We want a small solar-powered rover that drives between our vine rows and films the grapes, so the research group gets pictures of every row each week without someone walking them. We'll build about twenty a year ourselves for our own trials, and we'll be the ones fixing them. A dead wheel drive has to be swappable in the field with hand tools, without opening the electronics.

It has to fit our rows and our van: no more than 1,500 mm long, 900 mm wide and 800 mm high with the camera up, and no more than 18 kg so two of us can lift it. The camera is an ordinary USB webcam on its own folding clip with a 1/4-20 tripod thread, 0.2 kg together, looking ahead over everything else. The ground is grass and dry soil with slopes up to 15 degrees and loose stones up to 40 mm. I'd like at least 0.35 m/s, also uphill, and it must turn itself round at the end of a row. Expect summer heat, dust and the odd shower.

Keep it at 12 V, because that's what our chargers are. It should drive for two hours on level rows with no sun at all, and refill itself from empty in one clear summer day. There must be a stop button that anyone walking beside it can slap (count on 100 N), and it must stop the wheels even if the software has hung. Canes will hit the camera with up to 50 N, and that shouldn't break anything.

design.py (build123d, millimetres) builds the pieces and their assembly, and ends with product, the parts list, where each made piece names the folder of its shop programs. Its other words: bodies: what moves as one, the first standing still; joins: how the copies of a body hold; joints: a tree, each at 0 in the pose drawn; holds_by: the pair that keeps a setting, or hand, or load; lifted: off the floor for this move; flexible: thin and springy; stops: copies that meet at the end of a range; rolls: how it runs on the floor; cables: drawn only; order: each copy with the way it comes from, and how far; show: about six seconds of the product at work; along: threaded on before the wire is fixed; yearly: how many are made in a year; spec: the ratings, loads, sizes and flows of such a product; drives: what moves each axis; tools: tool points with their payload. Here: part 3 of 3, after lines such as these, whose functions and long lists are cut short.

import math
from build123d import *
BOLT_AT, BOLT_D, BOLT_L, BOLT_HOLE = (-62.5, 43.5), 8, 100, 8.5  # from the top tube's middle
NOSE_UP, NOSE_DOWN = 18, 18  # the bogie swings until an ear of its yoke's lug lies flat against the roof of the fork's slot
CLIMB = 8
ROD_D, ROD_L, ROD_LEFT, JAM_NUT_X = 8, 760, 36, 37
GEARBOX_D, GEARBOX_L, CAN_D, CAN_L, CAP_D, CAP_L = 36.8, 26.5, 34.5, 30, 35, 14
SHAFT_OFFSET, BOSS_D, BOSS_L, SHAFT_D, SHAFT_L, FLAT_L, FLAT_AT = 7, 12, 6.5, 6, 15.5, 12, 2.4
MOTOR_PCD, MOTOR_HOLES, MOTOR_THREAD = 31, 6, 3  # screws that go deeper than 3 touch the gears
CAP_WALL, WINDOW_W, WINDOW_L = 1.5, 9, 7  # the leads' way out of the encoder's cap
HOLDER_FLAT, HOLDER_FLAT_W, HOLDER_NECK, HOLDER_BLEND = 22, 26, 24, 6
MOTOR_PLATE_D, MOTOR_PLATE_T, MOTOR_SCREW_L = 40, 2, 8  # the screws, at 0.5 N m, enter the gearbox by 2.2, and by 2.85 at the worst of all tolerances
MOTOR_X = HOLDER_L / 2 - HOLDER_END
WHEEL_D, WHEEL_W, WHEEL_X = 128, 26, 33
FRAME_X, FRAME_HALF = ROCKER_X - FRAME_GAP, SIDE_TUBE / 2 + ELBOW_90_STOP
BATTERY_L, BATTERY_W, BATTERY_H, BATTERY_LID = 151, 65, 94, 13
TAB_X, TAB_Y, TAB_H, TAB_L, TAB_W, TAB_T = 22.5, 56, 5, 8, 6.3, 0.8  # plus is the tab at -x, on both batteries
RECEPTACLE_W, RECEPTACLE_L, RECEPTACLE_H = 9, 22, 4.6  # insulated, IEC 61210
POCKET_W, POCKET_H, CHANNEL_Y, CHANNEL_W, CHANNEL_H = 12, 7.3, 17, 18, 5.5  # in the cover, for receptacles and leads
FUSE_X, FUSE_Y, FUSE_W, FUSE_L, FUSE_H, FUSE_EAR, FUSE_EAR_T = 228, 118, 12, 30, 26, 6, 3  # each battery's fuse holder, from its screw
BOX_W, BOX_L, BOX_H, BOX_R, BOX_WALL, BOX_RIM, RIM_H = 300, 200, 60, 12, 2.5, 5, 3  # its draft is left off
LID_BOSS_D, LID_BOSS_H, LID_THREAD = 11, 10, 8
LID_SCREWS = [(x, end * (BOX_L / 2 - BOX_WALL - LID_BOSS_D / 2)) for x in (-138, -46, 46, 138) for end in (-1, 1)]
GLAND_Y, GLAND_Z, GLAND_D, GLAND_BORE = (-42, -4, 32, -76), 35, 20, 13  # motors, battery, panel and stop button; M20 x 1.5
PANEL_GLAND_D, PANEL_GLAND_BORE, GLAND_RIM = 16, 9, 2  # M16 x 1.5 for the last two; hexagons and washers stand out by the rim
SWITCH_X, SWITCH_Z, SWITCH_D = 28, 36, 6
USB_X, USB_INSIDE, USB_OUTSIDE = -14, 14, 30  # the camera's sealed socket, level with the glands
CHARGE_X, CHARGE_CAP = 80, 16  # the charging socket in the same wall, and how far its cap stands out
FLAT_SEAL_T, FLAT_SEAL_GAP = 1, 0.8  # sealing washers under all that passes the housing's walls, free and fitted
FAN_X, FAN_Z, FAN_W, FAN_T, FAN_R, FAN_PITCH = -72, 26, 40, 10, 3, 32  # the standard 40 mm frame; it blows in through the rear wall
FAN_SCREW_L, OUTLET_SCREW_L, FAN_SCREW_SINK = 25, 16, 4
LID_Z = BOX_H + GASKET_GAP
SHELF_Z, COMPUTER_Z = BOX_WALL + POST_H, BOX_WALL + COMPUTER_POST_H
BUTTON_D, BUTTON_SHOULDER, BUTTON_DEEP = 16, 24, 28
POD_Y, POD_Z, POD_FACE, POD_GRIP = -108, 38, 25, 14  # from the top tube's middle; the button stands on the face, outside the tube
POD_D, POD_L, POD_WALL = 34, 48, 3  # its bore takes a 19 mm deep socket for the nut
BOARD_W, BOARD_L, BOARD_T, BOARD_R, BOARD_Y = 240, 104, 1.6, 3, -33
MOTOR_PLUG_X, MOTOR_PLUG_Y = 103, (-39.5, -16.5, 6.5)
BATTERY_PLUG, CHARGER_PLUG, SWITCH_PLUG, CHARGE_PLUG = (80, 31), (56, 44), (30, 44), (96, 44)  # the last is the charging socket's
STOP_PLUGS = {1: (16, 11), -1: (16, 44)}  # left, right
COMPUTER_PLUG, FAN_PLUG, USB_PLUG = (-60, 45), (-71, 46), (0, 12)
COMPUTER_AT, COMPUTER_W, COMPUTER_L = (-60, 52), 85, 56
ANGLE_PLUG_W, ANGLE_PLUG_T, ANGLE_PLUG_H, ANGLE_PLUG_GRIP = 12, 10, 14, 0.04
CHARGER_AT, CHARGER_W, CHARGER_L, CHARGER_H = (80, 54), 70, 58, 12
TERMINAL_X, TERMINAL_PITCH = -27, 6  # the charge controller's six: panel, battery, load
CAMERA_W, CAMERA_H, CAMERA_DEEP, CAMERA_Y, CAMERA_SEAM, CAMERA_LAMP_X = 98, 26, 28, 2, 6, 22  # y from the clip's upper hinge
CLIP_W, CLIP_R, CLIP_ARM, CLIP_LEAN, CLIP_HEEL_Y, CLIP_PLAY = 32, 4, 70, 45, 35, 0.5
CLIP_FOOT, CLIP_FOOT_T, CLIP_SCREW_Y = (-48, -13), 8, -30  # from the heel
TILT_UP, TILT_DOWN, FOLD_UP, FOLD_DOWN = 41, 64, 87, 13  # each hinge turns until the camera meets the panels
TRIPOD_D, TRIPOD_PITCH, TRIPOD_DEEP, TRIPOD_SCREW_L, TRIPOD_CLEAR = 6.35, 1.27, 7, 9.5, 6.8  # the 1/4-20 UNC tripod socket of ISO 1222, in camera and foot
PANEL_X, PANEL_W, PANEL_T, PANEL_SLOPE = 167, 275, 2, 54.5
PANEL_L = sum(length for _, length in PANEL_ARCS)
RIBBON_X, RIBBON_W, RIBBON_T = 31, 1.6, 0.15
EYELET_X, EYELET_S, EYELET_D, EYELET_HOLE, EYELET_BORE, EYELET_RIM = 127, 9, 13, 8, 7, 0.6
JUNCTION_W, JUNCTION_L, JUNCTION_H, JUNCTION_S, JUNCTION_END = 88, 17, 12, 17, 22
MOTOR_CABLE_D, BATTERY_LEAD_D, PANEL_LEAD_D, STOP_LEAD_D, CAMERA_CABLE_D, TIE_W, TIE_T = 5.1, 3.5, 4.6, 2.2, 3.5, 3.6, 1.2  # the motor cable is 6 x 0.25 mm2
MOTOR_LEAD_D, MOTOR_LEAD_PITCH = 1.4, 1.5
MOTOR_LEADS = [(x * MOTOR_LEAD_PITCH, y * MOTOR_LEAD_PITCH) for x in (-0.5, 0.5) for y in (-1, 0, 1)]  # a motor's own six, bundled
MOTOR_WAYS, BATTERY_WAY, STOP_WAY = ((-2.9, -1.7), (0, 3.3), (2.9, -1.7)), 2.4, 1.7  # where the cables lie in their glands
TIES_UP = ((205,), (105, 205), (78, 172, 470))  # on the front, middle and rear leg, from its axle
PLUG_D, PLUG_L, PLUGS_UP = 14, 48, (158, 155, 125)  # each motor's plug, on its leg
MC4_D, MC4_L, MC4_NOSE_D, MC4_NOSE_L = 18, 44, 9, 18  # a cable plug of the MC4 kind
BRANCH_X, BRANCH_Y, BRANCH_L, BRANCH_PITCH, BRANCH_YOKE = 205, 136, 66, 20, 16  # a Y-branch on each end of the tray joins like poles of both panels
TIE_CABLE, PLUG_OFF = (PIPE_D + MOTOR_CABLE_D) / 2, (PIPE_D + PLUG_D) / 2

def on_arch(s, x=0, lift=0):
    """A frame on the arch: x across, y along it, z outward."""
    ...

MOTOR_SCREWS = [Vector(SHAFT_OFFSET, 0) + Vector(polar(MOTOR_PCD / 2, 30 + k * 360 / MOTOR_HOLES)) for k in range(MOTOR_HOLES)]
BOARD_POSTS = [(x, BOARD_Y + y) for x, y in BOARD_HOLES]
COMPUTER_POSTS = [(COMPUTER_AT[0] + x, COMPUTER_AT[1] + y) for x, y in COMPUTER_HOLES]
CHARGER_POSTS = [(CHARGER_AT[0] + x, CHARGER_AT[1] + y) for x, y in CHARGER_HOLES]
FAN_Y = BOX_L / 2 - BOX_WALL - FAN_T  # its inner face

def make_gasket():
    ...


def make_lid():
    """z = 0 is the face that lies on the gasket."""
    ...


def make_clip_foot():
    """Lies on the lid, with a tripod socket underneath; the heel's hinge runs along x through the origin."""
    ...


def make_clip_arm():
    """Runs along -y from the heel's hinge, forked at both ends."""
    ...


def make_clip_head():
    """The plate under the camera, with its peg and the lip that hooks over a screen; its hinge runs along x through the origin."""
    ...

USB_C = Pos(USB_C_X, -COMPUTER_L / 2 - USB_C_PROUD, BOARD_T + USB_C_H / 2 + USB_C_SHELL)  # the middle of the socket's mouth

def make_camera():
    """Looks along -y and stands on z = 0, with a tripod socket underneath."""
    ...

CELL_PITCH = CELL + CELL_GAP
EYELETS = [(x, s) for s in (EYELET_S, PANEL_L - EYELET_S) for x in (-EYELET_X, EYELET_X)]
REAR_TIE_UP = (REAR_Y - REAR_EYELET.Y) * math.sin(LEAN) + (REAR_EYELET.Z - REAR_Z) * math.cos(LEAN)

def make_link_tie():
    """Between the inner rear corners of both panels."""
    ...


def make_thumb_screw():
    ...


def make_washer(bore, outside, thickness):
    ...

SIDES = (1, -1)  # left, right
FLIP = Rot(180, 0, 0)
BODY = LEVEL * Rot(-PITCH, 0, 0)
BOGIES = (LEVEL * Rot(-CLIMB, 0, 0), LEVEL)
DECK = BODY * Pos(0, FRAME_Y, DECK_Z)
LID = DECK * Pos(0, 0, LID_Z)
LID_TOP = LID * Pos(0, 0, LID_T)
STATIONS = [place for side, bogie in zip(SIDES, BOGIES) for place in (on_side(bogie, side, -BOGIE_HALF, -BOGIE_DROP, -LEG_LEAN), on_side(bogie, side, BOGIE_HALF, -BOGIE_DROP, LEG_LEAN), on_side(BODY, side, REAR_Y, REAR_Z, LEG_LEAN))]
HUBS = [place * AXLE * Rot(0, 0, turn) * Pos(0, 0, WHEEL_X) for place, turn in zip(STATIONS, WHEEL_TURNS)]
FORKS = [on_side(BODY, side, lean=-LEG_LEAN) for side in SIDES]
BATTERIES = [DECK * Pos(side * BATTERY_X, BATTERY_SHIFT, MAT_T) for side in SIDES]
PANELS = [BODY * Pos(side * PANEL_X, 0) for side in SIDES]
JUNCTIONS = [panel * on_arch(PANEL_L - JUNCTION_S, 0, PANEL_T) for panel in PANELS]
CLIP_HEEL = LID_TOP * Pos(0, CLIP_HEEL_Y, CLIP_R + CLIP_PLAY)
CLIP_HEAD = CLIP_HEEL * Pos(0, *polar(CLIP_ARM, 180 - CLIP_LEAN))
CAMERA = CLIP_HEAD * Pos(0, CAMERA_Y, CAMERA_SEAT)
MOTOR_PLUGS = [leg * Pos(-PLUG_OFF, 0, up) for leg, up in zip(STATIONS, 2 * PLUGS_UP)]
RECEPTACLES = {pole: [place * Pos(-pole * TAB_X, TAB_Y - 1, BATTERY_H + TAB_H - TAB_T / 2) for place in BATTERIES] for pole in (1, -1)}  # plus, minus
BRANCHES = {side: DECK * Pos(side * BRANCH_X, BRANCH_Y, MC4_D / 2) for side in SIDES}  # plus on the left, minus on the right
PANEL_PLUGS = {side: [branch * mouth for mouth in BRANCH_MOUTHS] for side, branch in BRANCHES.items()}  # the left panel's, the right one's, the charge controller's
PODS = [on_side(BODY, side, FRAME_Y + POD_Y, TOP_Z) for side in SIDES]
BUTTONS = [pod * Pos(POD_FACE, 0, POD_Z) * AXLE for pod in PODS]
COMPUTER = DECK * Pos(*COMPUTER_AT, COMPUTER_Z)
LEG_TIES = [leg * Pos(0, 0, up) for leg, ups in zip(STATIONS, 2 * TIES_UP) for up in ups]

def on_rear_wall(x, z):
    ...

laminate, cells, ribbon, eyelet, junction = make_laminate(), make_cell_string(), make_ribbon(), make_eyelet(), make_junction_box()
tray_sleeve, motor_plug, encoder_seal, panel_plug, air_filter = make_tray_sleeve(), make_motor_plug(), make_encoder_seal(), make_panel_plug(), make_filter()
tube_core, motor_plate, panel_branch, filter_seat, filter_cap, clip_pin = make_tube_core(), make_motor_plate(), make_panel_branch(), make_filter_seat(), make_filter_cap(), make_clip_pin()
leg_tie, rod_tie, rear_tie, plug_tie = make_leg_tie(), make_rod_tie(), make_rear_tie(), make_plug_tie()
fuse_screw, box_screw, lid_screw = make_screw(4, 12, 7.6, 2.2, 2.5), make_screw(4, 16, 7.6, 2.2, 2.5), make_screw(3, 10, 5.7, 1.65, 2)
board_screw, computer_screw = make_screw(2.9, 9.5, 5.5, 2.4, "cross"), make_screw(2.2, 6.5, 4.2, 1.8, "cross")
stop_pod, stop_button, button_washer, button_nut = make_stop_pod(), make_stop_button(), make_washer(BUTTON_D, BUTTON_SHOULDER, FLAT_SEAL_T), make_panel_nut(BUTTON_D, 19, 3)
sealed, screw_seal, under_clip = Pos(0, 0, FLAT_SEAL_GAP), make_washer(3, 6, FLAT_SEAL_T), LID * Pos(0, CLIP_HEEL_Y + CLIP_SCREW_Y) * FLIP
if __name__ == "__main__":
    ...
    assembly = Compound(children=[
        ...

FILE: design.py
        *[DECK * Pos(x, y, SHELF_Z + BOARD_T) * board_screw for x, y in BOARD_POSTS + CHARGER_POSTS],  # Board screw
        *[DECK * Pos(x, y, COMPUTER_Z + BOARD_T) * computer_screw for x, y in COMPUTER_POSTS],  # Computer screw
        DECK * Pos(0, 0, BOX_H) * make_gasket(),  # Gasket-1
        LID * make_lid(),  # Lid-1
        *[LID_TOP * Pos(at) * screw_seal for at in LID_SCREWS],  # Lid screw washer
        *[LID_TOP * Pos(at) * sealed * lid_screw for at in LID_SCREWS],  # Lid screw
        *[place * stop_pod for place in PODS],  # Stop pod
        *[place * button_washer for place in BUTTONS],  # Stop button washer
        *[place * sealed * stop_button for place in BUTTONS],  # Stop button
        *[place * Pos(0, 0, -POD_WALL) * FLIP * button_nut for place in BUTTONS],  # Stop button nut
        CLIP_HEEL * make_clip_foot(),  # Clip foot-1
        CLIP_HEEL * Rot(-CLIP_LEAN, 0, 0) * make_clip_arm(),  # Clip arm-1
        CLIP_HEAD * make_clip_head(),  # Clip head-1
        *[place * clip_pin for place in (CLIP_HEEL, CLIP_HEAD)],  # Clip pin
        under_clip * make_washer(TRIPOD_D, 2 * TRIPOD_D, FLAT_SEAL_T),  # Camera screw washer-1
        under_clip * sealed * make_thumb_screw(),  # Camera screw-1
        CAMERA * make_camera(),  # Camera-1
        *[place * laminate for place in PANELS],  # Panel
        *[place * Pos(way * CELL_PITCH / 2, 0) * cells for place in PANELS for way in (-1, 1)],  # Cell string
        *[place * Pos(way * CELL_PITCH / 2 + x, 0) * ribbon for place in PANELS for way in (-1, 1) for x in (-RIBBON_X, RIBBON_X)],  # Cell ribbon
        *[place * on_arch(s, x) * eyelet for place in PANELS for x, s in EYELETS],  # Eyelet
        *[place * junction for place in JUNCTIONS],  # Junction box
        *[BRANCHES[side] * panel_branch for side in SIDES],  # Panel branch
        *[place * panel_plug for side in SIDES for place in PANEL_PLUGS[side]],  # Panel plug
        *[DECK * Pos(side * BRANCH_X, BRANCH_Y) * Rot(90, 0, 0) * plug_tie for side in SIDES],  # Plug tie
        *[place * on_arch(0, x) * Plane.YZ.location * rod_tie for place in PANELS for x in (-EYELET_X, EYELET_X)],  # Rod tie
        *[place * Pos(0, 0, REAR_TIE_UP) * Rot(90 - 90 * side, 0, 0) * rear_tie for place, side in zip(STATIONS[2::3], SIDES)],  # Rear tie
        BODY * on_arch(PANEL_L - EYELET_S) * Rot(90, 0, 0) * make_link_tie(),  # Link tie-1
        *[place * leg_tie for place in LEG_TIES],  # Leg tie
    ])


# ---------------------------------------------------------------- wiring
NAMES = ("left", "right")
WHEELS = [f"{side} {place} wheel" for side in NAMES for place in ("front", "middle", "rear")]
CARRIERS = [body for side in NAMES for body in (f"{side} bogie", f"{side} bogie", "frame")]
PLUG_Z = SHELF_Z + BOARD_T + 12


def spot(place, *point):
    return [round(v, 4) for v in (place * Pos(*point)).position]


def way(place, *direction):
    return [round(v, 6) for v in ((place * Pos(*direction)).position - place.position).normalized()]


def via(place, point, direction, body="frame"):
    return [body, spot(place, *point), way(place, *direction)]


def cable(d, finish, *through):
    return {"d": d, "finish": finish, "through": list(through)}


def backward(points):
    return [[body, at, [-v for v in ahead]] for body, at, ahead in points[::-1]]


def through_gland(side, number, dy, dz):
    """Outward through one of the glands of a side."""
    return [via(DECK, (side * (BOX_W / 2 + x), GLAND_Y[number] + dy, GLAND_Z + dz), (side, 0, 0)) for x in (-10, 26)]


def motor_cables(k):
    """Two power cores and four for the encoder: from the board through the gland and down the leg to the motor's plug, and the motor's own six leads from there."""
    side, place, leg, body = SIDES[k // 3], k % 3, STATIONS[k], CARRIERS[k]
    dy, dz = MOTOR_WAYS[place]
    points = [via(DECK, (side * MOTOR_PLUG_X, BOARD_Y + MOTOR_PLUG_Y[place], PLUG_Z), (side, 0.7 - 0.7 * place, 0.9)), *through_gland(side, 0, dy, dz)]
    if place < 2:  # a slack loop hangs past the bogie pivot
        x = 216 + 9 * place
        points += [via(DECK, (side * (x - 12), -72, 46), (side * 0.2, -1, 0.1)), via(DECK, (side * (x - 12), -FRAME_HALF - 22, 12), (0, -1, -0.8)),
                   via(BODY, (side * x, 110, 70), (side * 0.15, -1, -0.9)), via(BODY, (side * x, 28 + 12 * place, -40), (-side * 0.1, -0.3, -1)),
                   via(BOGIES[k // 3], (side * (x + 18), -10 + 60 * place, -135), (side * 0.8, place * 1.6 - 0.8, -0.6), body)]
    else:
        points += [via(DECK, (side * 200, -12, 50), (side * 0.15, 1, 0.1)), via(DECK, (side * 208, 120, 40), (side * 0.4, 1, -0.2)), via(DECK, (side * 278, 190, 4), (side * 0.5, 1, -0.7))]
    above = [via(leg, (-TIE_CABLE, 0, up), (0, 0, -1), body) for up in TIES_UP[place][::-1] if up > PLUGS_UP[place]]
    window = MOTOR_X - GEARBOX_L - CAN_L - WINDOW_L / 2
    below = [(-PLUG_OFF, PLUGS_UP[place] - PLUG_L / 2), *[(-TIE_CABLE, up) for up in TIES_UP[place][::-1] if up < PLUGS_UP[place]], (window, HOLDER_NECK), (window, CAP_D / 2 - SHAFT_OFFSET - 2)]
    return [cable(MOTOR_CABLE_D, "#b9a2a2 plastic", *points, *above, via(MOTOR_PLUGS[k], (0, 0, PLUG_L / 2), (0, 0, -1), body)),
            *[cable(MOTOR_LEAD_D, f"{colour} plastic", *[via(leg, (x + dx, dy, up), (0, 0, -1), body) for x, up in below])
              for (dx, dy), colour in zip(MOTOR_LEADS, ("red", "black", "green", "blue", "yellow", "white"))]]


def battery_leads(k):
    """Both leads leave the terminal cover inboard. Plus runs to the fuse and on to the board, minus straight there."""
    side = SIDES[k]

    def from_board(pole):
        return [via(DECK, (side * BATTERY_PLUG[0], BOARD_Y + BATTERY_PLUG[1] + 3.6 * pole, PLUG_Z), (side, 0, 1)), *through_gland(side, 1, BATTERY_WAY * pole, 0)]

    def from_tab(pole):
        outer, z = pole != side, BATTERY_H + CHANNEL_H / 2
        y = CHANNEL_Y + (-4 if outer else 4)
        return [via(RECEPTACLES[pole][k], (0, -RECEPTACLE_L, 0), (0, -1, 0)), *[via(BATTERIES[k], (side * x, y, z), (-side, 0, 0)) for x in ([TAB_X - 15] if outer else []) + [-BATTERY_W / 2 - 3]]]

    fuse_in, fuse_out = (side * FUSE_X, FUSE_Y - FUSE_EAR - FUSE_L, FUSE_H / 2), (side * FUSE_X, FUSE_Y - FUSE_EAR - FUSE_L + 5, FUSE_H)
    return [cable(BATTERY_LEAD_D, "red plastic", *from_tab(1), via(DECK, (side * 216, 56, 74), (0, 1, -1.2)), via(DECK, fuse_out, (0, 0, -1))),
            cable(BATTERY_LEAD_D, "red plastic", *from_board(1), via(DECK, (side * 220, 25, 28), (side * 0.4, 1, -0.3)), via(DECK, fuse_in, (0, 1, 0))),
            cable(BATTERY_LEAD_D, "black plastic", *from_tab(-1), via(DECK, (side * 214, 12, 68), (0, -0.5, -1)), *backward(from_board(-1)))]


def terminal(number):
    """On the charge controller, from the front: plus and minus of load, battery and panel."""
    return CHARGER_AT[0] + TERMINAL_X, CHARGER_AT[1] + (number - 2.5) * TERMINAL_PITCH, SHELF_Z + CHARGER_H


def panel_lead(k, pole):
    """From one end of a junction box, round the panel's edge and back under the arch to its pole's Y-branch. Plus is at +x on both panels, so the inner leads cross."""
    box, panel, edge = JUNCTIONS[k], PANELS[k], PANEL_W / 2
    if pole == SIDES[k]:
        course = [(62, edge + 18, 14, (pole * 0.35, -1, 0)), (150, edge + 6, -7, (-pole * 0.4, -1, -0.3)), (225, 60, -20, (-pole, -1, 0))]
    else:
        course = [(42, PANEL_X, 3 - 5 * k, (pole, -0.5, -0.3)), (120, PANEL_X + 80, -16, (pole * 0.7, -1, 0)), (225, PANEL_X + 142, -20, (pole * 0.3, -1, 0))]
    points = [via(panel * on_arch(PANEL_L - s), (pole * x, 0, lift), ahead) for s, x, lift, ahead in course]
    return cable(PANEL_LEAD_D, "black rubber", via(box, (pole * (JUNCTION_W / 2 + JUNCTION_END), 0, JUNCTION_H / 2), (pole, 0, 0)), *points, via(PANEL_PLUGS[pole][k], (0, 0, MC4_L), (0, 0, -1)))


def solar_trunk(pole):
    """One lead of 2.5 mm2 from a Y-branch through its gland to its own pole of the charge controller; minus passes over the computer."""
    x, y, z = terminal(4 if pole > 0 else 5)
    across = [via(DECK, (-40, 54, 46), (1, 0.2, 0))] if pole < 0 else []
    return cable(PANEL_LEAD_D, "black rubber", via(PANEL_PLUGS[pole][2], (0, 0, MC4_L), (0, 0, 1)), *backward(through_gland(pole, 2, 0, 0)), *across,
                 via(DECK, (x + pole * 23, y, z + 23), (-pole, 0, 0)), via(DECK, (x, y, z), (0, 0, -1)))


def jumper(d, finish, start, end, rise):
    """A lead inside the housing, arched from one terminal to the other."""
    a, b = Vector(start), Vector(end)
    ahead = (b - a).normalized()
    return cable(d, finish, via(DECK, a, ahead + Vector(0, 0, 1.2)), via(DECK, ((a.X + b.X) / 2, (a.Y + b.Y) / 2, min(a.Z, b.Z) + rise), ahead), via(DECK, b, ahead - Vector(0, 0, 1.2)))


def plug(at, dx=0):
    return at[0] + dx, BOARD_Y + at[1], PLUG_Z


def stop_lead(side, pole):
    """From the board through a side's foremost gland, and over the tray into the pod to the button."""
    x, y, z = plug(STOP_PLUGS[side])
    off, k = STOP_WAY * pole, SIDES.index(side)
    return cable(STOP_LEAD_D, "yellow plastic", via(DECK, (x - 1.25 * side * pole, y, z), (0, 0, 1)), via(DECK, (x + 26 * side, y - 23 + off, 46), (side, -0.7, 0)), via(DECK, (90 * side, GLAND_Y[3] + off, 46), (side, -0.1, -0.1)),
                 *through_gland(side, 3, off, 0), via(DECK, (220 * side, POD_Y + off, 21), (side, 0, 0)),
                 via(PODS[k], (POD_FACE - POD_L - 2, side * off, POD_Z), (1, 0, 0)), via(BUTTONS[k], (0, side * off, -BUTTON_DEEP), (0, 0, 1)))


USB_SOCKET = (COMPUTER_AT[0] + 44, COMPUTER_AT[1], COMPUTER_Z + 9)
RED_BLACK = ((1, "red plastic"), (-1, "black plastic"))
WIRING = [
    *[lead for k in range(6) for lead in motor_cables(k)],
    *[lead for k in (0, 1) for lead in battery_leads(k)],
    *[panel_lead(k, pole) for k in (0, 1) for pole in (1, -1)], solar_trunk(1), solar_trunk(-1),
    *[jumper(3, colour, plug(CHARGER_PLUG, dx), terminal(number), rise) for dx, number, rise, colour in ((-5, 0, 9, "orange plastic"), (0, 2, 14, "red plastic"), (5, 3, 18, "black plastic"))],
    *[cable(2, colour, via(DECK, plug(COMPUTER_PLUG, 2.5 * pole), (0, 0, 1)), via(DECK, (COMPUTER_PLUG[0] - 17, 15, 46 + 1.25 * pole), (-1, 0.2, 0.2)),
            via(COMPUTER * USB_C, (-1.25 * pole, -ANGLE_PLUG_T / 2, ANGLE_PLUG_H), (0, 0, -1))) for pole, colour in RED_BLACK],
    *[jumper(1.2, colour, plug(FAN_PLUG, pole), (FAN_X + 10 + pole, FAN_Y + FAN_T / 2, FAN_Z + FAN_W / 2), 26) for pole, colour in RED_BLACK],
    *[cable(2, "red plastic", via(DECK, plug(SWITCH_PLUG, 2 * pole), (0, 1, 1.2)), via(DECK, (SWITCH_PLUG[0] + 2 * pole, 40, SWITCH_Z - 2), (0, 1, -0.1)),
            via(DECK, (SWITCH_X + 4 * pole, BOX_L / 2 - BOX_WALL - 15, SWITCH_Z), (0.3, 1, 0.2))) for pole in (1, -1)],
    *[stop_lead(side, pole) for side in SIDES for pole in (1, -1)],
    *[cable(3, colour, via(DECK, plug(CHARGE_PLUG, 2.5 * pole), (0, 1, 0.5)), via(DECK, (CHARGE_PLUG[0] + 2.5 * pole, 48, 31), (0, 1, 0)),
            via(on_rear_wall(CHARGE_X, GLAND_Z), (2.5 * pole, 0, 1 - USB_INSIDE), (0, 0, 1))) for pole, colour in RED_BLACK],  # over the charge controller to the charging socket
    cable(3, "black rubber", via(DECK, (*plug(USB_PLUG)[:2], SHELF_Z + 5), (0, 1, 0.1)), via(DECK, (4, 12, 24), (0.1, 1, 0.1)), via(DECK, (USB_SOCKET[0], USB_SOCKET[1] - 19, USB_SOCKET[2]), (-1, 0, 0))),
    cable(CAMERA_CABLE_D, "black rubber", via(CAMERA, (22, CAMERA_DEEP / 2, CAMERA_H / 2), (0, 1, 0), "camera"), via(LID_TOP, (23, 36, 46), (0, 0.6, -1)), via(LID_TOP, (23, 84, 12), (0, 1, -0.3)),
          via(DECK, (20, 156, 40), (0, 1, -0.8)), via(DECK, (4, 190, 6), (-1, 0, -0.1)), via(DECK, (USB_X, 166, 24), (-0.1, -1, 0.6)),  # a drip loop, below the socket
          via(on_rear_wall(USB_X, GLAND_Z), (0, 0, USB_OUTSIDE), (0, 0, -1))),
    cable(CAMERA_CABLE_D, "black rubber", via(on_rear_wall(USB_X, GLAND_Z), (0, 0, 1 - USB_INSIDE), (0, 0, -1)), via(DECK, (-6, 74, 34), (0.9, -0.8, -0.2)), via(DECK, (-1, 61, 30), (-0.3, -1, -0.3)),
          via(DECK, (USB_SOCKET[0], USB_SOCKET[1] - 1, USB_SOCKET[2]), (-1, 0, 0))),
]


# ---------------------------------------------------------------- assembly order
def copies(name, *numbers):
    return [f"{name}-{n}" for n in numbers]


def all_of(name, count):
    return copies(name, *range(1, count + 1))


def put(names, place, direction, travel):
    return {"put": names, "from": way(place, *direction), "travel": travel}


def put_by(names, *moves):
    """Straight moves in the body's frame, from the place outward."""
    return {"put": names, "path": [[Vector(move).length * v for v in way(BODY, *move)] for move in moves]}


SEALS = ("Motor gland seal", "Battery gland seal", "Panel gland seal")
UP, DOWN, OUT, IN = (0, 0, 1), (0, 0, -1), (1, 0, 0), (-1, 0, 0)


def drive_unit(n):
    """Holder, motor, coupling and wheel, built on the bench."""
    leg, hub = STATIONS[n - 1], HUBS[n - 1]
    return {"group": f"drive {n}", "steps": [
        {"put": copies("Motor holder", n)}, put([f"Gearmotor-{n}", f"Motor shaft-{n}"], leg, IN, 90), put(copies("Encoder", n), leg, IN, 20), put(copies("Encoder cap", n), leg, IN, 20),  # sold as one unit
        {"put": copies("Encoder seal", n), "in_place": "poured"},
        put(copies("Motor plate", n), leg, OUT, 30), put(copies("Motor screw", *range(6 * n - 5, 6 * n + 1)), leg, OUT, 30),
        put(copies("Coupling", n), leg, OUT, 30), put(copies("Set screw", 2 * n - 1, 2 * n), hub, (0, 1, 0), 30),
        put(copies("Wheel", n), leg, OUT, 40), *[put(copies("Wheel washer", k), leg, OUT, 10) for k in (2 * n - 1, 2 * n)], put(copies("Wheel screw", n), leg, OUT, 20)]}


def cored(tube, first):
    """A tube takes its two cores, one from each end, before its elbows."""
    return [{"put": [tube]}, put(copies("Tube core", first), BODY, (0, -1, 0), 180), put(copies("Tube core", first + 1), BODY, (0, 1, 0), 180)]


def side_steps(n):
    """One bogie, then its rocker with the bogie hung in the fork. Keys clock holders, fork and yoke on their legs. The bought elbows have none:
    they are cemented on a flat jig, whose pins take the top tube's bolt holes and whose blades take the legs' slots."""
    fork, front, middle, rear = FORKS[n - 1], 3 * n - 2, 3 * n - 1, 3 * n
    legs = [step for k, leg in ((front, 2 * n - 1), (middle, 2 * n)) for step in (put(copies("Bogie leg", leg), STATIONS[k - 1], DOWN, 60), put([f"@drive {k}"], STATIONS[k - 1], DOWN, 120))]
    return [
        *[drive_unit(k) for k in (front, middle, rear)],
        {"group": f"bogie {n}", "steps": [{"put": copies("Yoke", n)}, put(copies("Bush", 2 * n - 1), fork, OUT, 30), put(copies("Bush", 2 * n), fork, IN, 30), *legs]},
        {"group": f"rocker {n}", "steps": [
            *cored(f"Top tube-{n}", 2 * n - 1),
            put(copies("Rocker elbow", 2 * n - 1), BODY, (0, -1, 0), 40), put(copies("Rocker elbow", 2 * n), BODY, (0, 1, 0), 40),
            put(copies("Short leg", n), fork, DOWN, 40), put(copies("Fork", n), fork, DOWN, 40), put(copies("Long leg", n), STATIONS[rear - 1], DOWN, 40),
            put(copies("Frame bolt", 2 * n - 1, 2 * n), fork, OUT, 120),
            put([f"@drive {rear}"], STATIONS[rear - 1], DOWN, 120), put([f"@bogie {n}"], fork, DOWN, 80), put(copies("Sleeve", n), fork, OUT, 60)]}]


def bolt_on(n):
    fork, bolts = FORKS[n - 1], (2 * n - 1, 2 * n)
    return [put(copies("Saddle", *bolts), fork, OUT, 50), put([f"@rocker {n}"], fork, OUT, 120), put(copies("Frame washer", *bolts), fork, IN, 30), put(copies("Frame nut", *bolts), fork, IN, 30)]


def gland_steps(n, outside, inside):
    """Each side has two small glands, for panel and stop button."""
    small, seals = (n, n + 2), [f"{name}-{n}" for name in (*SEALS, "Stop gland seal")]

    def each(kind):
        return [*copies(f"Gland{kind}", 2 * n - 1, 2 * n), *copies(f"Panel gland{kind}", *small)]

    return [put(each(" washer"), BODY, outside, 10), put(each(""), BODY, outside, 20), put(each(" nut"), BODY, inside, 20), put(seals, BODY, outside, 15)]


def panel_parts(n):
    four = range(4 * n - 3, 4 * n + 1)
    return [*copies("Panel", n), *copies("Cell string", 2 * n - 1, 2 * n), *copies("Cell ribbon", *four), *copies("Eyelet", *four), *copies("Junction box", n)]


ORDER = [
    {"put": ["Cross tube-1"]}, put(["Frame elbow-1"], BODY, OUT, 40), put(["Frame elbow-3"], BODY, IN, 40),
    *[step for n in (1, 2) for step in ({"group": f"frame side {n}", "steps": cored(f"Side tube-{n}", 2 * n + 3)}, put([f"@frame side {n}"], BODY, (0, 1, 0), 40))],
    {"group": "frame end", "steps": [{"put": ["Cross tube-2"]}, put(["Frame elbow-2"], BODY, OUT, 40), put(["Frame elbow-4"], BODY, IN, 40)]}, put(["@frame end"], BODY, (0, 1, 0), 40),
    put(all_of("Tray sleeve", 4), BODY, DOWN, 50),
    *side_steps(1), *side_steps(2), *bolt_on(1),
    {"group": "rod", "steps": [{"put": ["Pivot rod-1"]}, put(["Inner nut-1"], BODY, OUT, 80), put(["Pivot washer-2"], BODY, OUT, 80), put(["Inner nut-2"], BODY, IN, 100), put(["Pivot washer-4"], BODY, IN, 100)]},
    put(["@rod"], BODY, IN, 80), *bolt_on(2),
    put(["Pivot washer-1"], BODY, OUT, 30), put(["Pivot nut-1"], BODY, OUT, 30), *[put([name], BODY, IN, 50) for name in ("Pivot washer-3", "Pivot nut-2", "Jam nut-1", "End nut-1")],
    *[{"group": f"stop {n}", "steps": [{"put": copies("Stop pod", n)}, put(copies("Stop button washer", n), pod, OUT, 10), put(copies("Stop button", n), pod, OUT, 40), put(copies("Stop button nut", n), pod, IN, 100)]}
      for n, pod in enumerate(PODS, 1)],
    *[put([f"@stop {n}"], BODY, UP, 40) for n in (1, 2)],
    {"group": "tray", "steps": [{"put": ["Tray-1"]}, put(all_of("Battery mat", 2), BODY, UP, 20), put(all_of("Fuse holder", 2), BODY, UP, 20),
                                put(all_of("Fuse screw", 2), BODY, UP, 40), put(all_of("Fuse nut", 2), BODY, DOWN, 20)]},
    put(["@tray"], BODY, UP, 40), put(all_of("Tray bolt", 4), BODY, UP, 60), put(all_of("Tray washer", 4), BODY, DOWN, 20), put(all_of("Tray nut", 4), BODY, DOWN, 20),
    {"group": "housing", "steps": [
        {"put": ["Housing-1"]}, *gland_steps(1, OUT, IN), *gland_steps(2, IN, OUT),
        put(["Main switch-1"], BODY, (0, -1, 0), 30), put(["Switch washer-1", *copies("Gland washer", 5, 6)], BODY, (0, 1, 0), 20), put(["Switch nut-1"], BODY, (0, 1, 0), 20),
        put(["Camera socket-1", "Charge socket-1"], BODY, (0, 1, 0), 20), put(copies("Gland nut", 5, 6), BODY, (0, -1, 0), 20),
        put(["Filter seat-1"], BODY, (0, 1, 0), 20), put(["Fan-1"], BODY, (0, -1, 0), 8), put(all_of("Fan screw", 2), BODY, (0, 1, 0), 35), put(all_of("Fan nut", 2), BODY, (0, -1, 0), 10),
        put(["Filter seat-2"], BODY, DOWN, 20), put(all_of("Outlet screw", 2), BODY, DOWN, 25), put(all_of("Outlet nut", 2), BODY, UP, 70)]},
    put(["@housing"], BODY, UP, 40), put(["Board carrier-1"], BODY, UP, 70), put(all_of("Housing screw", 4), BODY, UP, 70), put(all_of("Housing nut", 4), BODY, DOWN, 20),
    put(["Computer-1"], BODY, UP, 70), put(all_of("Computer screw", 4), BODY, UP, 60), put(["Heat sink-1"], BODY, UP, 60),
    put(["Charge controller-1"], BODY, UP, 70), put(["Driver board-1"], BODY, UP, 70), put(all_of("Board screw", 10), BODY, UP, 60),
    put(["Computer plug-1"], BODY, (0, -1, 0), 8),
    put(all_of("Battery", 2), BODY, UP, 40), put(all_of("Plus receptacle", 2) + all_of("Minus receptacle", 2), BODY, (0, -1, 0), 12), put(all_of("Terminal cover", 2), BODY, UP, 20),
    {"put": all_of("Battery strap", 2), "in_place": "tied"}, put(all_of("Crown pad", 2), BODY, UP, 20),
    *[put(copies("Motor plug", n), leg, IN, 20) for n, leg in enumerate(STATIONS, 1)], {"put": all_of("Leg tie", len(LEG_TIES)), "in_place": "tied"},
    {"group": "lid", "steps": [{"put": ["Lid-1"]}, put(["Clip foot-1", "Clip arm-1", "Clip head-1", *all_of("Clip pin", 2)], BODY, UP, 20),
                               put(["Camera screw washer-1"], BODY, DOWN, 10), put(["Camera screw-1"], BODY, DOWN, 20)]},
    put(["Gasket-1"], BODY, UP, 20), put(["@lid"], BODY, UP, 30), put(all_of("Lid screw washer", len(LID_SCREWS)), BODY, UP, 10), put(all_of("Lid screw", len(LID_SCREWS)), BODY, UP, 20),
    *[put([f"Panel branch-{n}", *copies("Panel plug", 3 * n - 2, 3 * n - 1, 3 * n)], BODY, UP, 20) for n in (1, 2)], {"put": all_of("Plug tie", 2), "in_place": "tied"},
    *[put(panel_parts(n), BODY, UP, 60) for n in (1, 2)],  # a panel comes flat, is tied to the rod and bent over; here it is put on as an arch
    {"put": all_of("Rod tie", 4) + all_of("Rear tie", 2) + ["Link tie-1"], "in_place": "tied"},
    *[step for name in ("Filter", "Filter cap") for step in (put_by(copies(name, 1), (0, 78, 0), (0, 0, -100)), put(copies(name, 2), BODY, DOWN, 60))],  # from below, as when they are cleaned
    put(["Camera-1"], BODY, UP, 20),
]

# ---------------------------------------------------------------- product
ORANGE, PIPE_GREY, BLACK, STEEL = "#f55a0a plastic", "#1e2329 plastic", "#17181a plastic", "zinc steel"
MOTOR = "DC gear motor 37 mm 12 V 131:1 80 rpm 5 A stall"
ENCODER = "Hall encoder 5 V 64 counts with cap"
PANEL = "flexible solar panel 18 V 50 W 1032 x 275 with blocking diode"
BRANCH = "MC4 solar Y-branch 2 to 1, set with its cable plugs, 30 A"
BOX = "stock ASA enclosure 300 x 200 x 65, orange"
CLIP = "folding clip of the USB webcam, with two torque hinges"
SWINGS = ([-NOSE_DOWN - CLIMB, NOSE_UP - CLIMB], [-NOSE_DOWN, NOSE_UP])
CLIP_HINGES = (("clip fold", "frame", "clip arm", CLIP_HEEL, [-FOLD_DOWN, FOLD_UP], ["Clip arm-1", "Clip foot-1"]),
               ("camera tilt", "clip arm", "camera", CLIP_HEAD, [-TILT_DOWN, TILT_UP], ["Clip head-1", "Clip arm-1"]))  # both are set by hand
RAISED = ("left front wheel", "left rear wheel")
TIE = {"bought": "nylon cable tie 3.6 mm", "material": "PA6", "finish": "white plastic", "flexible": True}


def made(folder, material, finish, **more):
    return {"folder": folder, "material": material, "finish": finish, **more}


def thread(male, d, pitch, start, end):
    return {"male": male, "d": d, "pitch": pitch, "from": list(start), "to": list(end)}


def drive(distance):
    return {"roll": distance, **{name: round(math.degrees(2 * distance / WHEEL_D)) for name in RAISED}}


def turning_parts(n):
    return [*[f"{name}-{n}" for name in ("Motor shaft", "Coupling", "Wheel", "Wheel screw")], *copies("Set screw", 2 * n - 1, 2 * n), *copies("Wheel washer", 2 * n - 1, 2 * n)]


def fixed_parts(n):
    return [*[f"{name}-{n}" for name in ("Motor holder", "Motor plate", "Gearmotor", "Encoder", "Encoder cap", "Encoder seal", "Motor plug")], *copies("Motor screw", *range(6 * n - 5, 6 * n + 1))]


TIED_LEGS = [leg for n in (1, 2) for leg, ups in zip((f"Bogie leg-{2 * n - 1}", f"Bogie leg-{2 * n}", f"Long leg-{n}"), TIES_UP) for _ in ups]


def bogie_parts(n):
    legs = copies("Bogie leg", 2 * n - 1, 2 * n)
    return [f"Yoke-{n}", *copies("Bush", 2 * n - 1, 2 * n), *legs, *fixed_parts(3 * n - 2), *fixed_parts(3 * n - 1), *[f"Leg tie-{k}" for k, leg in enumerate(TIED_LEGS, 1) if leg in legs]]

def side_joins(n):
    """PVC is cemented to PVC; printed pieces are bonded with epoxy, pad and mat by their own backing."""
    a, b = 2 * n - 1, 2 * n
    glued = [(f"Top tube-{n}", f"Rocker elbow-{a}"), (f"Top tube-{n}", f"Rocker elbow-{b}"), (f"Short leg-{n}", f"Rocker elbow-{a}"), (f"Long leg-{n}", f"Rocker elbow-{b}"),
             (f"Short leg-{n}", f"Fork-{n}"), (f"Long leg-{n}", f"Motor holder-{3 * n}"), (f"Bogie leg-{a}", f"Yoke-{n}"), (f"Bogie leg-{b}", f"Yoke-{n}"),
             (f"Bogie leg-{a}", f"Motor holder-{3 * n - 2}"), (f"Bogie leg-{b}", f"Motor holder-{3 * n - 1}"), (f"Side tube-{n}", f"Frame elbow-{a}"), (f"Side tube-{n}", f"Frame elbow-{b}"),
             ("Cross tube-1", f"Frame elbow-{a}"), ("Cross tube-2", f"Frame elbow-{b}"), (f"Crown pad-{n}", f"Terminal cover-{n}"), (f"Stop pod-{n}", f"Top tube-{n}"), (f"Battery mat-{n}", "Tray-1"),
             *[(f"Saddle-{k}", f"Side tube-{n}") for k in (a, b)], *[(f"Tray sleeve-{k}", f"Cross tube-{n}") for k in (n, n + 2)],
             *[pair for k in (a, b) for pair in ((f"Tube core-{k}", f"Top tube-{n}"), (f"Tube core-{k + 4}", f"Side tube-{n}"))]]
    tied = [(f"Battery strap-{n}", f"Battery-{n}"), (f"Battery strap-{n}", f"Terminal cover-{n}"), *[(f"Plug tie-{n}", name) for name in ("Tray-1", f"Panel branch-{n}")],
            (f"Battery strap-{n}", "Tray-1"), (f"Rear tie-{n}", f"Long leg-{n}"), (f"Rear tie-{n}", f"Panel-{n}"), ("Link tie-1", f"Eyelet-{(3, 8)[n - 1]}"),
            (f"Rod tie-{a}", "Pivot rod-1"), (f"Rod tie-{b}", "Pivot rod-1"), (f"Rod tie-{a}", f"Eyelet-{4 * n - 3}"), (f"Rod tie-{b}", f"Eyelet-{4 * n - 2}")]
    laminated = [(f"Junction box-{n}", f"Panel-{n}"), *[(f"Cell string-{k}", f"Panel-{n}") for k in (a, b)], *[(f"Cell ribbon-{2 * k - j}", f"Cell string-{k}") for k in (a, b) for j in (0, 1)]]  # soldered and laminated by the panel's maker
    return [*[[*pair, "glue"] for pair in glued + laminated], *[[*pair, "tie"] for pair in tied], *[[f"Bush-{k}", f"Yoke-{n}", "press"] for k in (a, b)],
            *[[f"{pole} receptacle-{n}", f"Battery-{n}", "clamp"] for pole in ("Plus", "Minus")]]


product = {
    "name": "Solar vineyard rover",
    "yearly": 20,
    "pieces": {
        "Cross tube": made("cross_tube", "PVC", PIPE_GREY),
        "Side tube": made("side_tube", "PVC", PIPE_GREY),
        "Top tube": made("top_tube", "PVC", PIPE_GREY),
        "Short leg": made("short_leg", "PVC", PIPE_GREY),
        "Long leg": made("long_leg", "PVC", PIPE_GREY),
        "Bogie leg": made("bogie_leg", "PVC", PIPE_GREY),
        "Fork": made("fork", "PETG", ORANGE),
        "Yoke": made("yoke", "PETG", ORANGE),
        "Motor holder": made("motor_holder", "ASA", ORANGE),  # the motor runs at 70 C in summer
        "Wheel": made("wheel", "PETG", "#222326 plastic"),
        "Saddle": made("saddle", "PETG", BLACK),
        "Tube core": made("tube_core", "PETG", BLACK),
        "Tray sleeve": made("tray_sleeve", "PETG", BLACK),
        "Terminal cover": made("terminal_cover", "PETG", BLACK),
        "Board carrier": made("board_carrier", "PETG", BLACK),
        "Stop pod": made("stop_pod", "PETG", BLACK),
        "Filter seat": made("filter_seat", "PA12", ORANGE),
        "Filter cap": made("filter_cap", "PA12", ORANGE),
        "Sleeve": made("sleeve", "stainless steel 303", "stainless steel"),
        "Bush": made("bush", "acetal (POM)", BLACK),
        "Coupling": made("coupling", "brass C360", "brass"),
        "Tray": made("tray", "aluminium 5052-H32", "black paint"),
        "Motor plate": made("motor_plate", "aluminium 5052-H32", "aluminium"),
        "Crown pad": made("crown_pad", "foam", "black foam"),
        "Filter": made("filter", "foam", "black foam"),
        "Battery mat": made("battery_mat", "rubber EPDM", "black rubber"),
        "Driver board": made("driver_board", "FR4", "green plastic"),
        "Housing": {"bought": f"{BOX}: base, with its holes cut to order", "material": "ASA", "finish": ORANGE,
                    "threads": [thread(False, 3, 0.5, (x, y, LID_Z), (x, y, LID_Z - LID_THREAD)) for x, y in LID_SCREWS]},
        "Lid": {"bought": f"{BOX}: lid", "material": "ASA", "finish": ORANGE},
        "Gasket": {"bought": f"{BOX}: foam seal", "material": "foam", "finish": "black foam"},
        "Frame elbow": {"bought": "PVC-U solvent-weld elbow 90 deg d 40", "material": "PVC", "finish": PIPE_GREY},
        "Rocker elbow": {"bought": "PVC-U solvent-weld elbow 45 deg d 40", "material": "PVC", "finish": PIPE_GREY},
        "Gearmotor": {"bought": MOTOR, "material": "steel", "finish": STEEL, "grams": 190, "threads": [thread(False, 3, 0.5, at, at - Vector(0, 0, MOTOR_THREAD)) for at in MOTOR_SCREWS]},
        "Motor shaft": {"bought": MOTOR, "material": "steel", "finish": "steel", "grams": 8},
        "Encoder": {"bought": ENCODER, "material": "FR4", "finish": "green plastic", "grams": 8},
        "Encoder cap": {"bought": ENCODER, "material": "ABS", "finish": BLACK, "grams": 4},
        "Encoder seal": {"bought": "polyurethane sealant", "material": "TPU", "finish": "black rubber"},
        "Motor plug": {"bought": "sealed inline plug and socket 6-pole 12 V 5 A", "material": "PVC", "finish": BLACK, "grams": 12},
        "Panel branch": {"bought": BRANCH, "material": "PC", "finish": BLACK, "grams": 24},
        "Panel plug": {"bought": BRANCH, "material": "PC", "finish": BLACK, "grams": 10},
        "Panel": {"bought": PANEL, "material": "PET", "finish": "white plastic", "grams": 780},
        "Cell string": {"bought": PANEL, "material": "glass", "finish": "#101733 plastic", "grams": 60},
        "Cell ribbon": {"bought": PANEL, "material": "copper", "finish": "#b8bec8 paint", "grams": 2},
        "Eyelet": {"bought": PANEL, "material": "stainless steel 304", "finish": "stainless steel", "grams": 1},
        "Junction box": {"bought": PANEL, "material": "PC", "finish": BLACK, "grams": 40},
        "Battery": {"bought": "sealed lead-acid battery 12 V 7 Ah", "material": "ABS", "finish": BLACK, "grams": 2100},
        **{f"{pole} receptacle": {"bought": "fully insulated flat receptacle 6.3 clip 24 A", "material": "PA6", "finish": colour, "grams": 1} for pole, colour in (("Plus", "red plastic"), ("Minus", BLACK))},
        "Fuse holder": {"bought": "sealed fuse holder with mini blade fuse 32 V 20 A", "material": "PA6", "finish": BLACK, "grams": 14},
        "Battery strap": {"bought": "hook-and-loop webbing strap 20 x 600", "material": "fabric", "finish": "black fabric", "flexible": True},
        "Computer": {"bought": "single-board computer with WLAN 5 V 6 W", "material": "FR4", "finish": "green plastic", "grams": 46},
        "Computer plug": {"bought": "USB-C angle plug with leads 5 V 3 A", "material": "PVC", "finish": BLACK, "grams": 4},
        "Heat sink": {"bought": "self-adhesive heat sink 22 x 22 x 10", "material": "aluminium 6063-T6", "finish": "aluminium"},
        "Fan": {"bought": "fan 40 x 40 x 10 5 V 0.6 W", "material": "PBT-GF30", "finish": BLACK, "grams": 14},
        "Charge controller": {"bought": "solar charge controller module 12 V 10 A, common minus, with load cut-off at 11.5 V", "material": "FR4", "finish": "#2a4a8a plastic", "grams": 70},
        "Camera": {"bought": "USB webcam 5 V 1 W", "material": "ABS", "finish": BLACK, "grams": 63},
        "Clip foot": {"bought": CLIP, "material": "PC", "finish": BLACK, "threads": [thread(False, TRIPOD_D, TRIPOD_PITCH, *[(0, CLIP_SCREW_Y, z - CLIP_R - CLIP_PLAY) for z in (0, TRIPOD_DEEP)])]},
        **{name: {"bought": CLIP, "material": "PC", "finish": BLACK} for name in ("Clip arm", "Clip head")},
        "Clip pin": {"bought": CLIP, "material": "steel", "finish": "blackened steel"},
        "Camera screw": {"bought": "knurled thumb screw 1/4-20 UNC x 3/8", "material": "steel", "finish": "blackened steel", "threads": [thread(True, TRIPOD_D, TRIPOD_PITCH, (0, 0, 0), (0, 0, -TRIPOD_SCREW_L))]},
        "Main switch": {"bought": "toggle switch 12 V 6 A", "material": "brass", "finish": "chrome", "grams": 6, "threads": [thread(True, SWITCH_D, 0.75, (0, 0, 6), (0, 0, -BOX_WALL))]},
        "Switch nut": {"bought": "panel nut M6 x 0.75", "material": "brass", "finish": "chrome", "threads": [thread(False, SWITCH_D, 0.75, (0, 0, 0), (0, 0, 2))]},
        "Stop button": {"bought": "latching emergency stop button 16 mm IP67 24 V 3 A with leads", "material": "PA6", "finish": "red plastic", "grams": 18, "threads": [thread(True, BUTTON_D, 1, (0, 0, 0), (0, 0, -11))]},
        "Stop button nut": {"bought": "panel nut M16 x 1", "material": "brass", "finish": "chrome", "threads": [thread(False, BUTTON_D, 1, (0, 0, 0), (0, 0, 3))]},
        **{name: {"bought": f"cable gland M{d} x 1.5", "material": "PA6", "finish": BLACK, "threads": [thread(True, d, 1.5, (0, 0, 0), (0, 0, -9))]} for name, d in (("Gland", GLAND_D), ("Panel gland", PANEL_GLAND_D))},
        **{name: {"bought": f"{kind} gland", "material": "rubber NBR", "finish": "black rubber"}
           for name, kind in zip((*SEALS, "Stop gland seal"), ("multiple sealing insert 3 x 5.1 for M20", "multiple sealing insert 2 x 3.5 for M20", "sealing insert for M16", "multiple sealing insert 2 x 2.2 for M16"))},
        **{name: {"bought": f"flat rubber washer {d} x {FLAT_SEAL_T}", "material": "rubber EPDM", "finish": "black rubber"}
           for name, d in (("Gland washer", GLAND_D), ("Panel gland washer", PANEL_GLAND_D), ("Switch washer", SWITCH_D), ("Stop button washer", BUTTON_D))},
        **{name: {"bought": f"bonded sealing washer {d} x {FLAT_SEAL_T}", "material": "rubber EPDM", "finish": "black rubber"}
           for name, d in (("Camera screw washer", TRIPOD_D), ("Lid screw washer", 3))},
        **{name: {"bought": f"gland lock nut M{d} x 1.5", "material": "PA6", "finish": BLACK, "threads": [thread(False, d, 1.5, (0, 0, 0), (0, 0, 5))]} for name, d in (("Gland nut", GLAND_D), ("Panel gland nut", PANEL_GLAND_D))},
        "Charge socket": {"bought": "sealed 2-pole panel socket with cap and plug IP67 12 V 10 A M20 x 1.5", "material": "PA6", "finish": BLACK, "grams": 20, "threads": [thread(True, GLAND_D, 1.5, (0, 0, 0), (0, 0, -USB_INSIDE))]},
        "Camera socket": {"bought": "sealed USB panel socket and plug IP67 M20 x 1.5", "material": "PA6", "finish": BLACK, "grams": 20, "threads": [thread(True, GLAND_D, 1.5, (0, 0, 0), (0, 0, -USB_INSIDE))]},
        "Frame bolt": {"bought": "cup square bolt DIN 603 M8 x 100", "material": "steel", "finish": STEEL, "threads": [thread(True, BOLT_D, 1.25, (0, 0, 22 - BOLT_L), (0, 0, -BOLT_L))]},
        "Pivot rod": {"bought": f"ROD M8x{ROD_L}"},
        "Inner nut": {"bought": "ISO4035 M8"},
        "Jam nut": {"bought": "ISO4032 M8"},
        **{name: {"bought": "ISO7040 M8"} for name in ("Frame nut", "Pivot nut", "End nut")},
        "Frame washer": {"bought": "ISO7089 M8"},
        "Pivot washer": {"bought": "heavy washer DIN 6340 8.4 x 23 x 4", "material": "steel", "finish": "blackened steel"},
        **{name: {"bought": "ISO10511 M4"} for name in ("Housing nut", "Fuse nut")},
        "Motor screw": {"bought": f"ISO7380 M3x{MOTOR_SCREW_L}"},
        "Set screw": {"bought": "ISO4026 M3x4"},
        "Wheel washer": {"bought": "penny washer 4.3 x 20 x 1", "material": "steel", "finish": STEEL},
        "Wheel screw": {"bought": "ISO7045 M4x12", "finish": "brass"},
        "Tray bolt": {"bought": "ISO7380 M5x55"},
        "Tray washer": {"bought": "ISO7089 M5"},
        "Tray nut": {"bought": "ISO7040 M5"},
        "Fuse screw": {"bought": "ISO7380 M4x12"},
        "Housing screw": {"bought": "ISO7380 M4x16"},
        "Lid screw": {"bought": "ISO7380 M3x10"},
        "Fan screw": {"bought": f"ISO7380 M3x{FAN_SCREW_L}"},
        "Outlet screw": {"bought": f"ISO7380 M3x{OUTLET_SCREW_L}"},
        **{name: {"bought": "ISO10511 M3"} for name in ("Fan nut", "Outlet nut")},
        "Board screw": {"bought": "TAPPING 2.9x9.5"},
        "Computer screw": {"bought": "TAPPING 2.2x6.5"},
        **{name: TIE for name in ("Leg tie", "Rod tie")},
        **{name: {**TIE, "bought": "releasable nylon cable tie 3.6 mm"} for name in ("Rear tie", "Link tie", "Plug tie")},  # with these and the camera off and their plugs parted, the panels swing forward and bare the lid
    },
    "bodies": {"frame": ["Cross tube-1"], **{f"{name} bogie": bogie_parts(n) for n, name in enumerate(NAMES, 1)}, **{name: turning_parts(n) for n, name in enumerate(WHEELS, 1)},
               "clip arm": ["Clip arm-1", *all_of("Clip pin", 2)], "camera": ["Clip head-1", "Camera-1"]},
    "joins": [
        *side_joins(1), *side_joins(2), *[[f"Leg tie-{k}", leg, "tie"] for k, leg in enumerate(TIED_LEGS, 1)],
        *[[f"Filter cap-{n}", f"Filter seat-{n}", "snap"] for n in (1, 2)], ["Camera-1", "Clip head-1", "press"],
        ["Computer plug-1", "Computer-1", "press"], ["Heat sink-1", "Computer-1", "glue"], *[[f"Encoder seal-{n}", f"Encoder cap-{n}", "glue"] for n in range(1, 7)],
        *[[f"{name}-{n}", f"Gearmotor-{n}", "glue"] for n in range(1, 7) for name in ("Encoder", "Encoder cap")],  # soldered and clipped on by the motor's maker
        *[[screw, f"Coupling-{n}", "glue"] for n in range(1, 7) for screw in (f"Wheel screw-{n}", *copies("Set screw", 2 * n - 1, 2 * n))],  # a threadlocker that lets go to a tool
        *[[name, "Pivot rod-1", "glue"] for name in all_of("Inner nut", 2)],  # set to the forks' spacing with the same threadlocker
        *[[f"Motor screw-{k}", f"Gearmotor-{(k + 5) // 6}", "glue"] for k in range(1, 37)],  # the same threadlocker
        *[[f"{name}-{n}", gland, "press"] for n in (1, 2) for name, gland in zip(SEALS, (f"Gland-{2 * n - 1}", f"Gland-{2 * n}", f"Panel gland-{n}"))], *[[f"Stop gland seal-{n}", f"Panel gland-{n + 2}", "press"] for n in (1, 2)]],  # squeezed by the gland's cap
    "joints": [
        *[{"name": f"{name} bogie", "type": "hinge", "on": "frame", "moves": f"{name} bogie", "at": spot(fork, 0, 0, 0), "axis": way(BODY, *IN), "range": ends, "holds_by": "load", "lifted": True}
          for name, fork, ends in zip(NAMES, FORKS, SWINGS)],
        *[{"name": name, "type": "hinge", "on": carrier, "moves": name, "at": spot(hub, 0, 0, 0), "axis": way(BODY, *OUT)} for name, carrier, hub in zip(WHEELS, CARRIERS, HUBS)],
        *[{"name": name, "type": "hinge", "on": on, "moves": moves, "at": spot(hinge, 0, 0, 0), "axis": way(BODY, *IN), "range": ends, "holds_by": pair} for name, on, moves, hinge, ends, pair in CLIP_HINGES]],
    "stops": [{"joint": f"{name} bogie", "at": at, "between": [f"Yoke-{n}", f"Fork-{n}"]} for n, name in enumerate(NAMES, 1) for at in SWINGS[n - 1]]
    + [{"joint": name, "at": at, "between": ["Camera-1", "Panel-1"]} for name, *_, ends, _ in CLIP_HINGES for at in ends],
    # The motor would stall at 4.3 N m and 5 A. It gives 0.9 N m at 1.2 A and 380 deg/s for good, and its bridge's 3 A limit keeps it to the 2.5 N m that its gears bear.
    "drives": [{"joint": name, "by": [f"Gearmotor-{n}", f"Motor shaft-{n}"], "rated": 0.9, "peak": 2.5, "speed": 480} for n, name in enumerate(WHEELS, 1)],
    "rolls": {"along": [0, -1, 0], "wheels": [[name, f"Wheel-{n}"] for n, name in enumerate(WHEELS, 1) if name not in RAISED]},
    "tools": [{"on": "Camera-1", "at": spot(CAMERA, 0, -CAMERA_DEEP / 2, CAMERA_H / 2), "payload_kg": 0.2}],
    # Supply rails
    #   solar, 18 V 2 x 2.8 A: both panels in parallel, by their four black leads, two MC4 Y-branches and one lead a pole, to the 10 A charge controller, which feeds the battery rail at J9 through a 10 A fuse
    #   battery, 12 V 14 Ah: each battery through the 20 A fuse beside it, by its red and black lead, to J7 or J8; a reversed battery blows its fuse through diode D3
    #   charging socket, 12 V 10 A: by its red and black lead to J14, and through a 10 A fuse of its own on the board to the battery rail
    #   control, 12 V 3 A: from the charge controller's load output (orange lead), which cuts off at 11.5 V, through F13 and the main switch (red leads, J10) to converter and controller A1,
    #     and through both stop buttons in series to relay coils and gate drivers
    #   motors, 12 V 6 x 3 A at most: from the battery rail through a 4 A fuse for each, which guards against a short only
    #   5 V 3 A: from converter U7 by a lead with keyed plugs (J12, USB-C) to the computer and on by USB to the camera, to the fan (J13), and through a 50 mA resettable fuse to each encoder
    # Drives and sensors
    #   each motor has its own bridge of four MOSFETs with gate driver (U1 to U6), shunt and 3 A comparator (U11 to U16), relay (K1 to K6) and six-core cable (J1 to J6), which also brings its encoder to the controller
    #   overload: the controller reads each shunt (U8), works out the motor's current with duty and speed, and sums its square with a time constant of 60 s; where that reaches the rated 1.2 A squared
    #     (from cold 10 s at 3 A, 17 s at 2.4 A) it holds that motor to 1.2 A, and if the wheel then stands for 2 s it stops the rover and tells the computer; its watchdog drops the relays
    #   either stop button (yellow leads, through their glands to J11 and J15, which the board puts in series) takes the supply from all gate drivers and drops all six relays, with no software between; the controller reads it, and can drop them too
    #   there are no brakes: a dropped relay shorts its motor, so also with the rover switched off or flat; at rest only the gears' friction holds
    #   camera and controller each reach the computer by a USB cable
    "cables": WIRING,
    "order": ORDER,
    "show": [{"move": {**drive(400), "camera tilt": -15}, "seconds": 1.5},
             {"move": {**drive(750), "left bogie": -20, "right bogie": 15}, "seconds": 1.5},
             {"move": {**drive(1100), "left bogie": 8, "right bogie": -15}, "seconds": 1.5},
             {"move": {**drive(1400), "left bogie": 0, "right bogie": 0, "camera tilt": 0}, "seconds": 1.5}],
    "spec": {"grams": 13200, "volts": 12,
             "loads": [{"joint": "right bogie", "newton_metres": 26},  # half the rover lifted by one wheel, with the yoke against the fork
                       {"joint": "right front wheel", "newton_metres": 2.5},  # a stall, at the bridge's limit
                       {"on": "Camera-1", "newtons": 50, "way": [0, 1, 0]}, {"on": "Stop button-1", "newtons": 100, "way": [-1, 0, 0]}, {"on": "Stop button-2", "newtons": 100, "way": [1, 0, 0]}]},  # a cane that strikes the camera; a palm
}
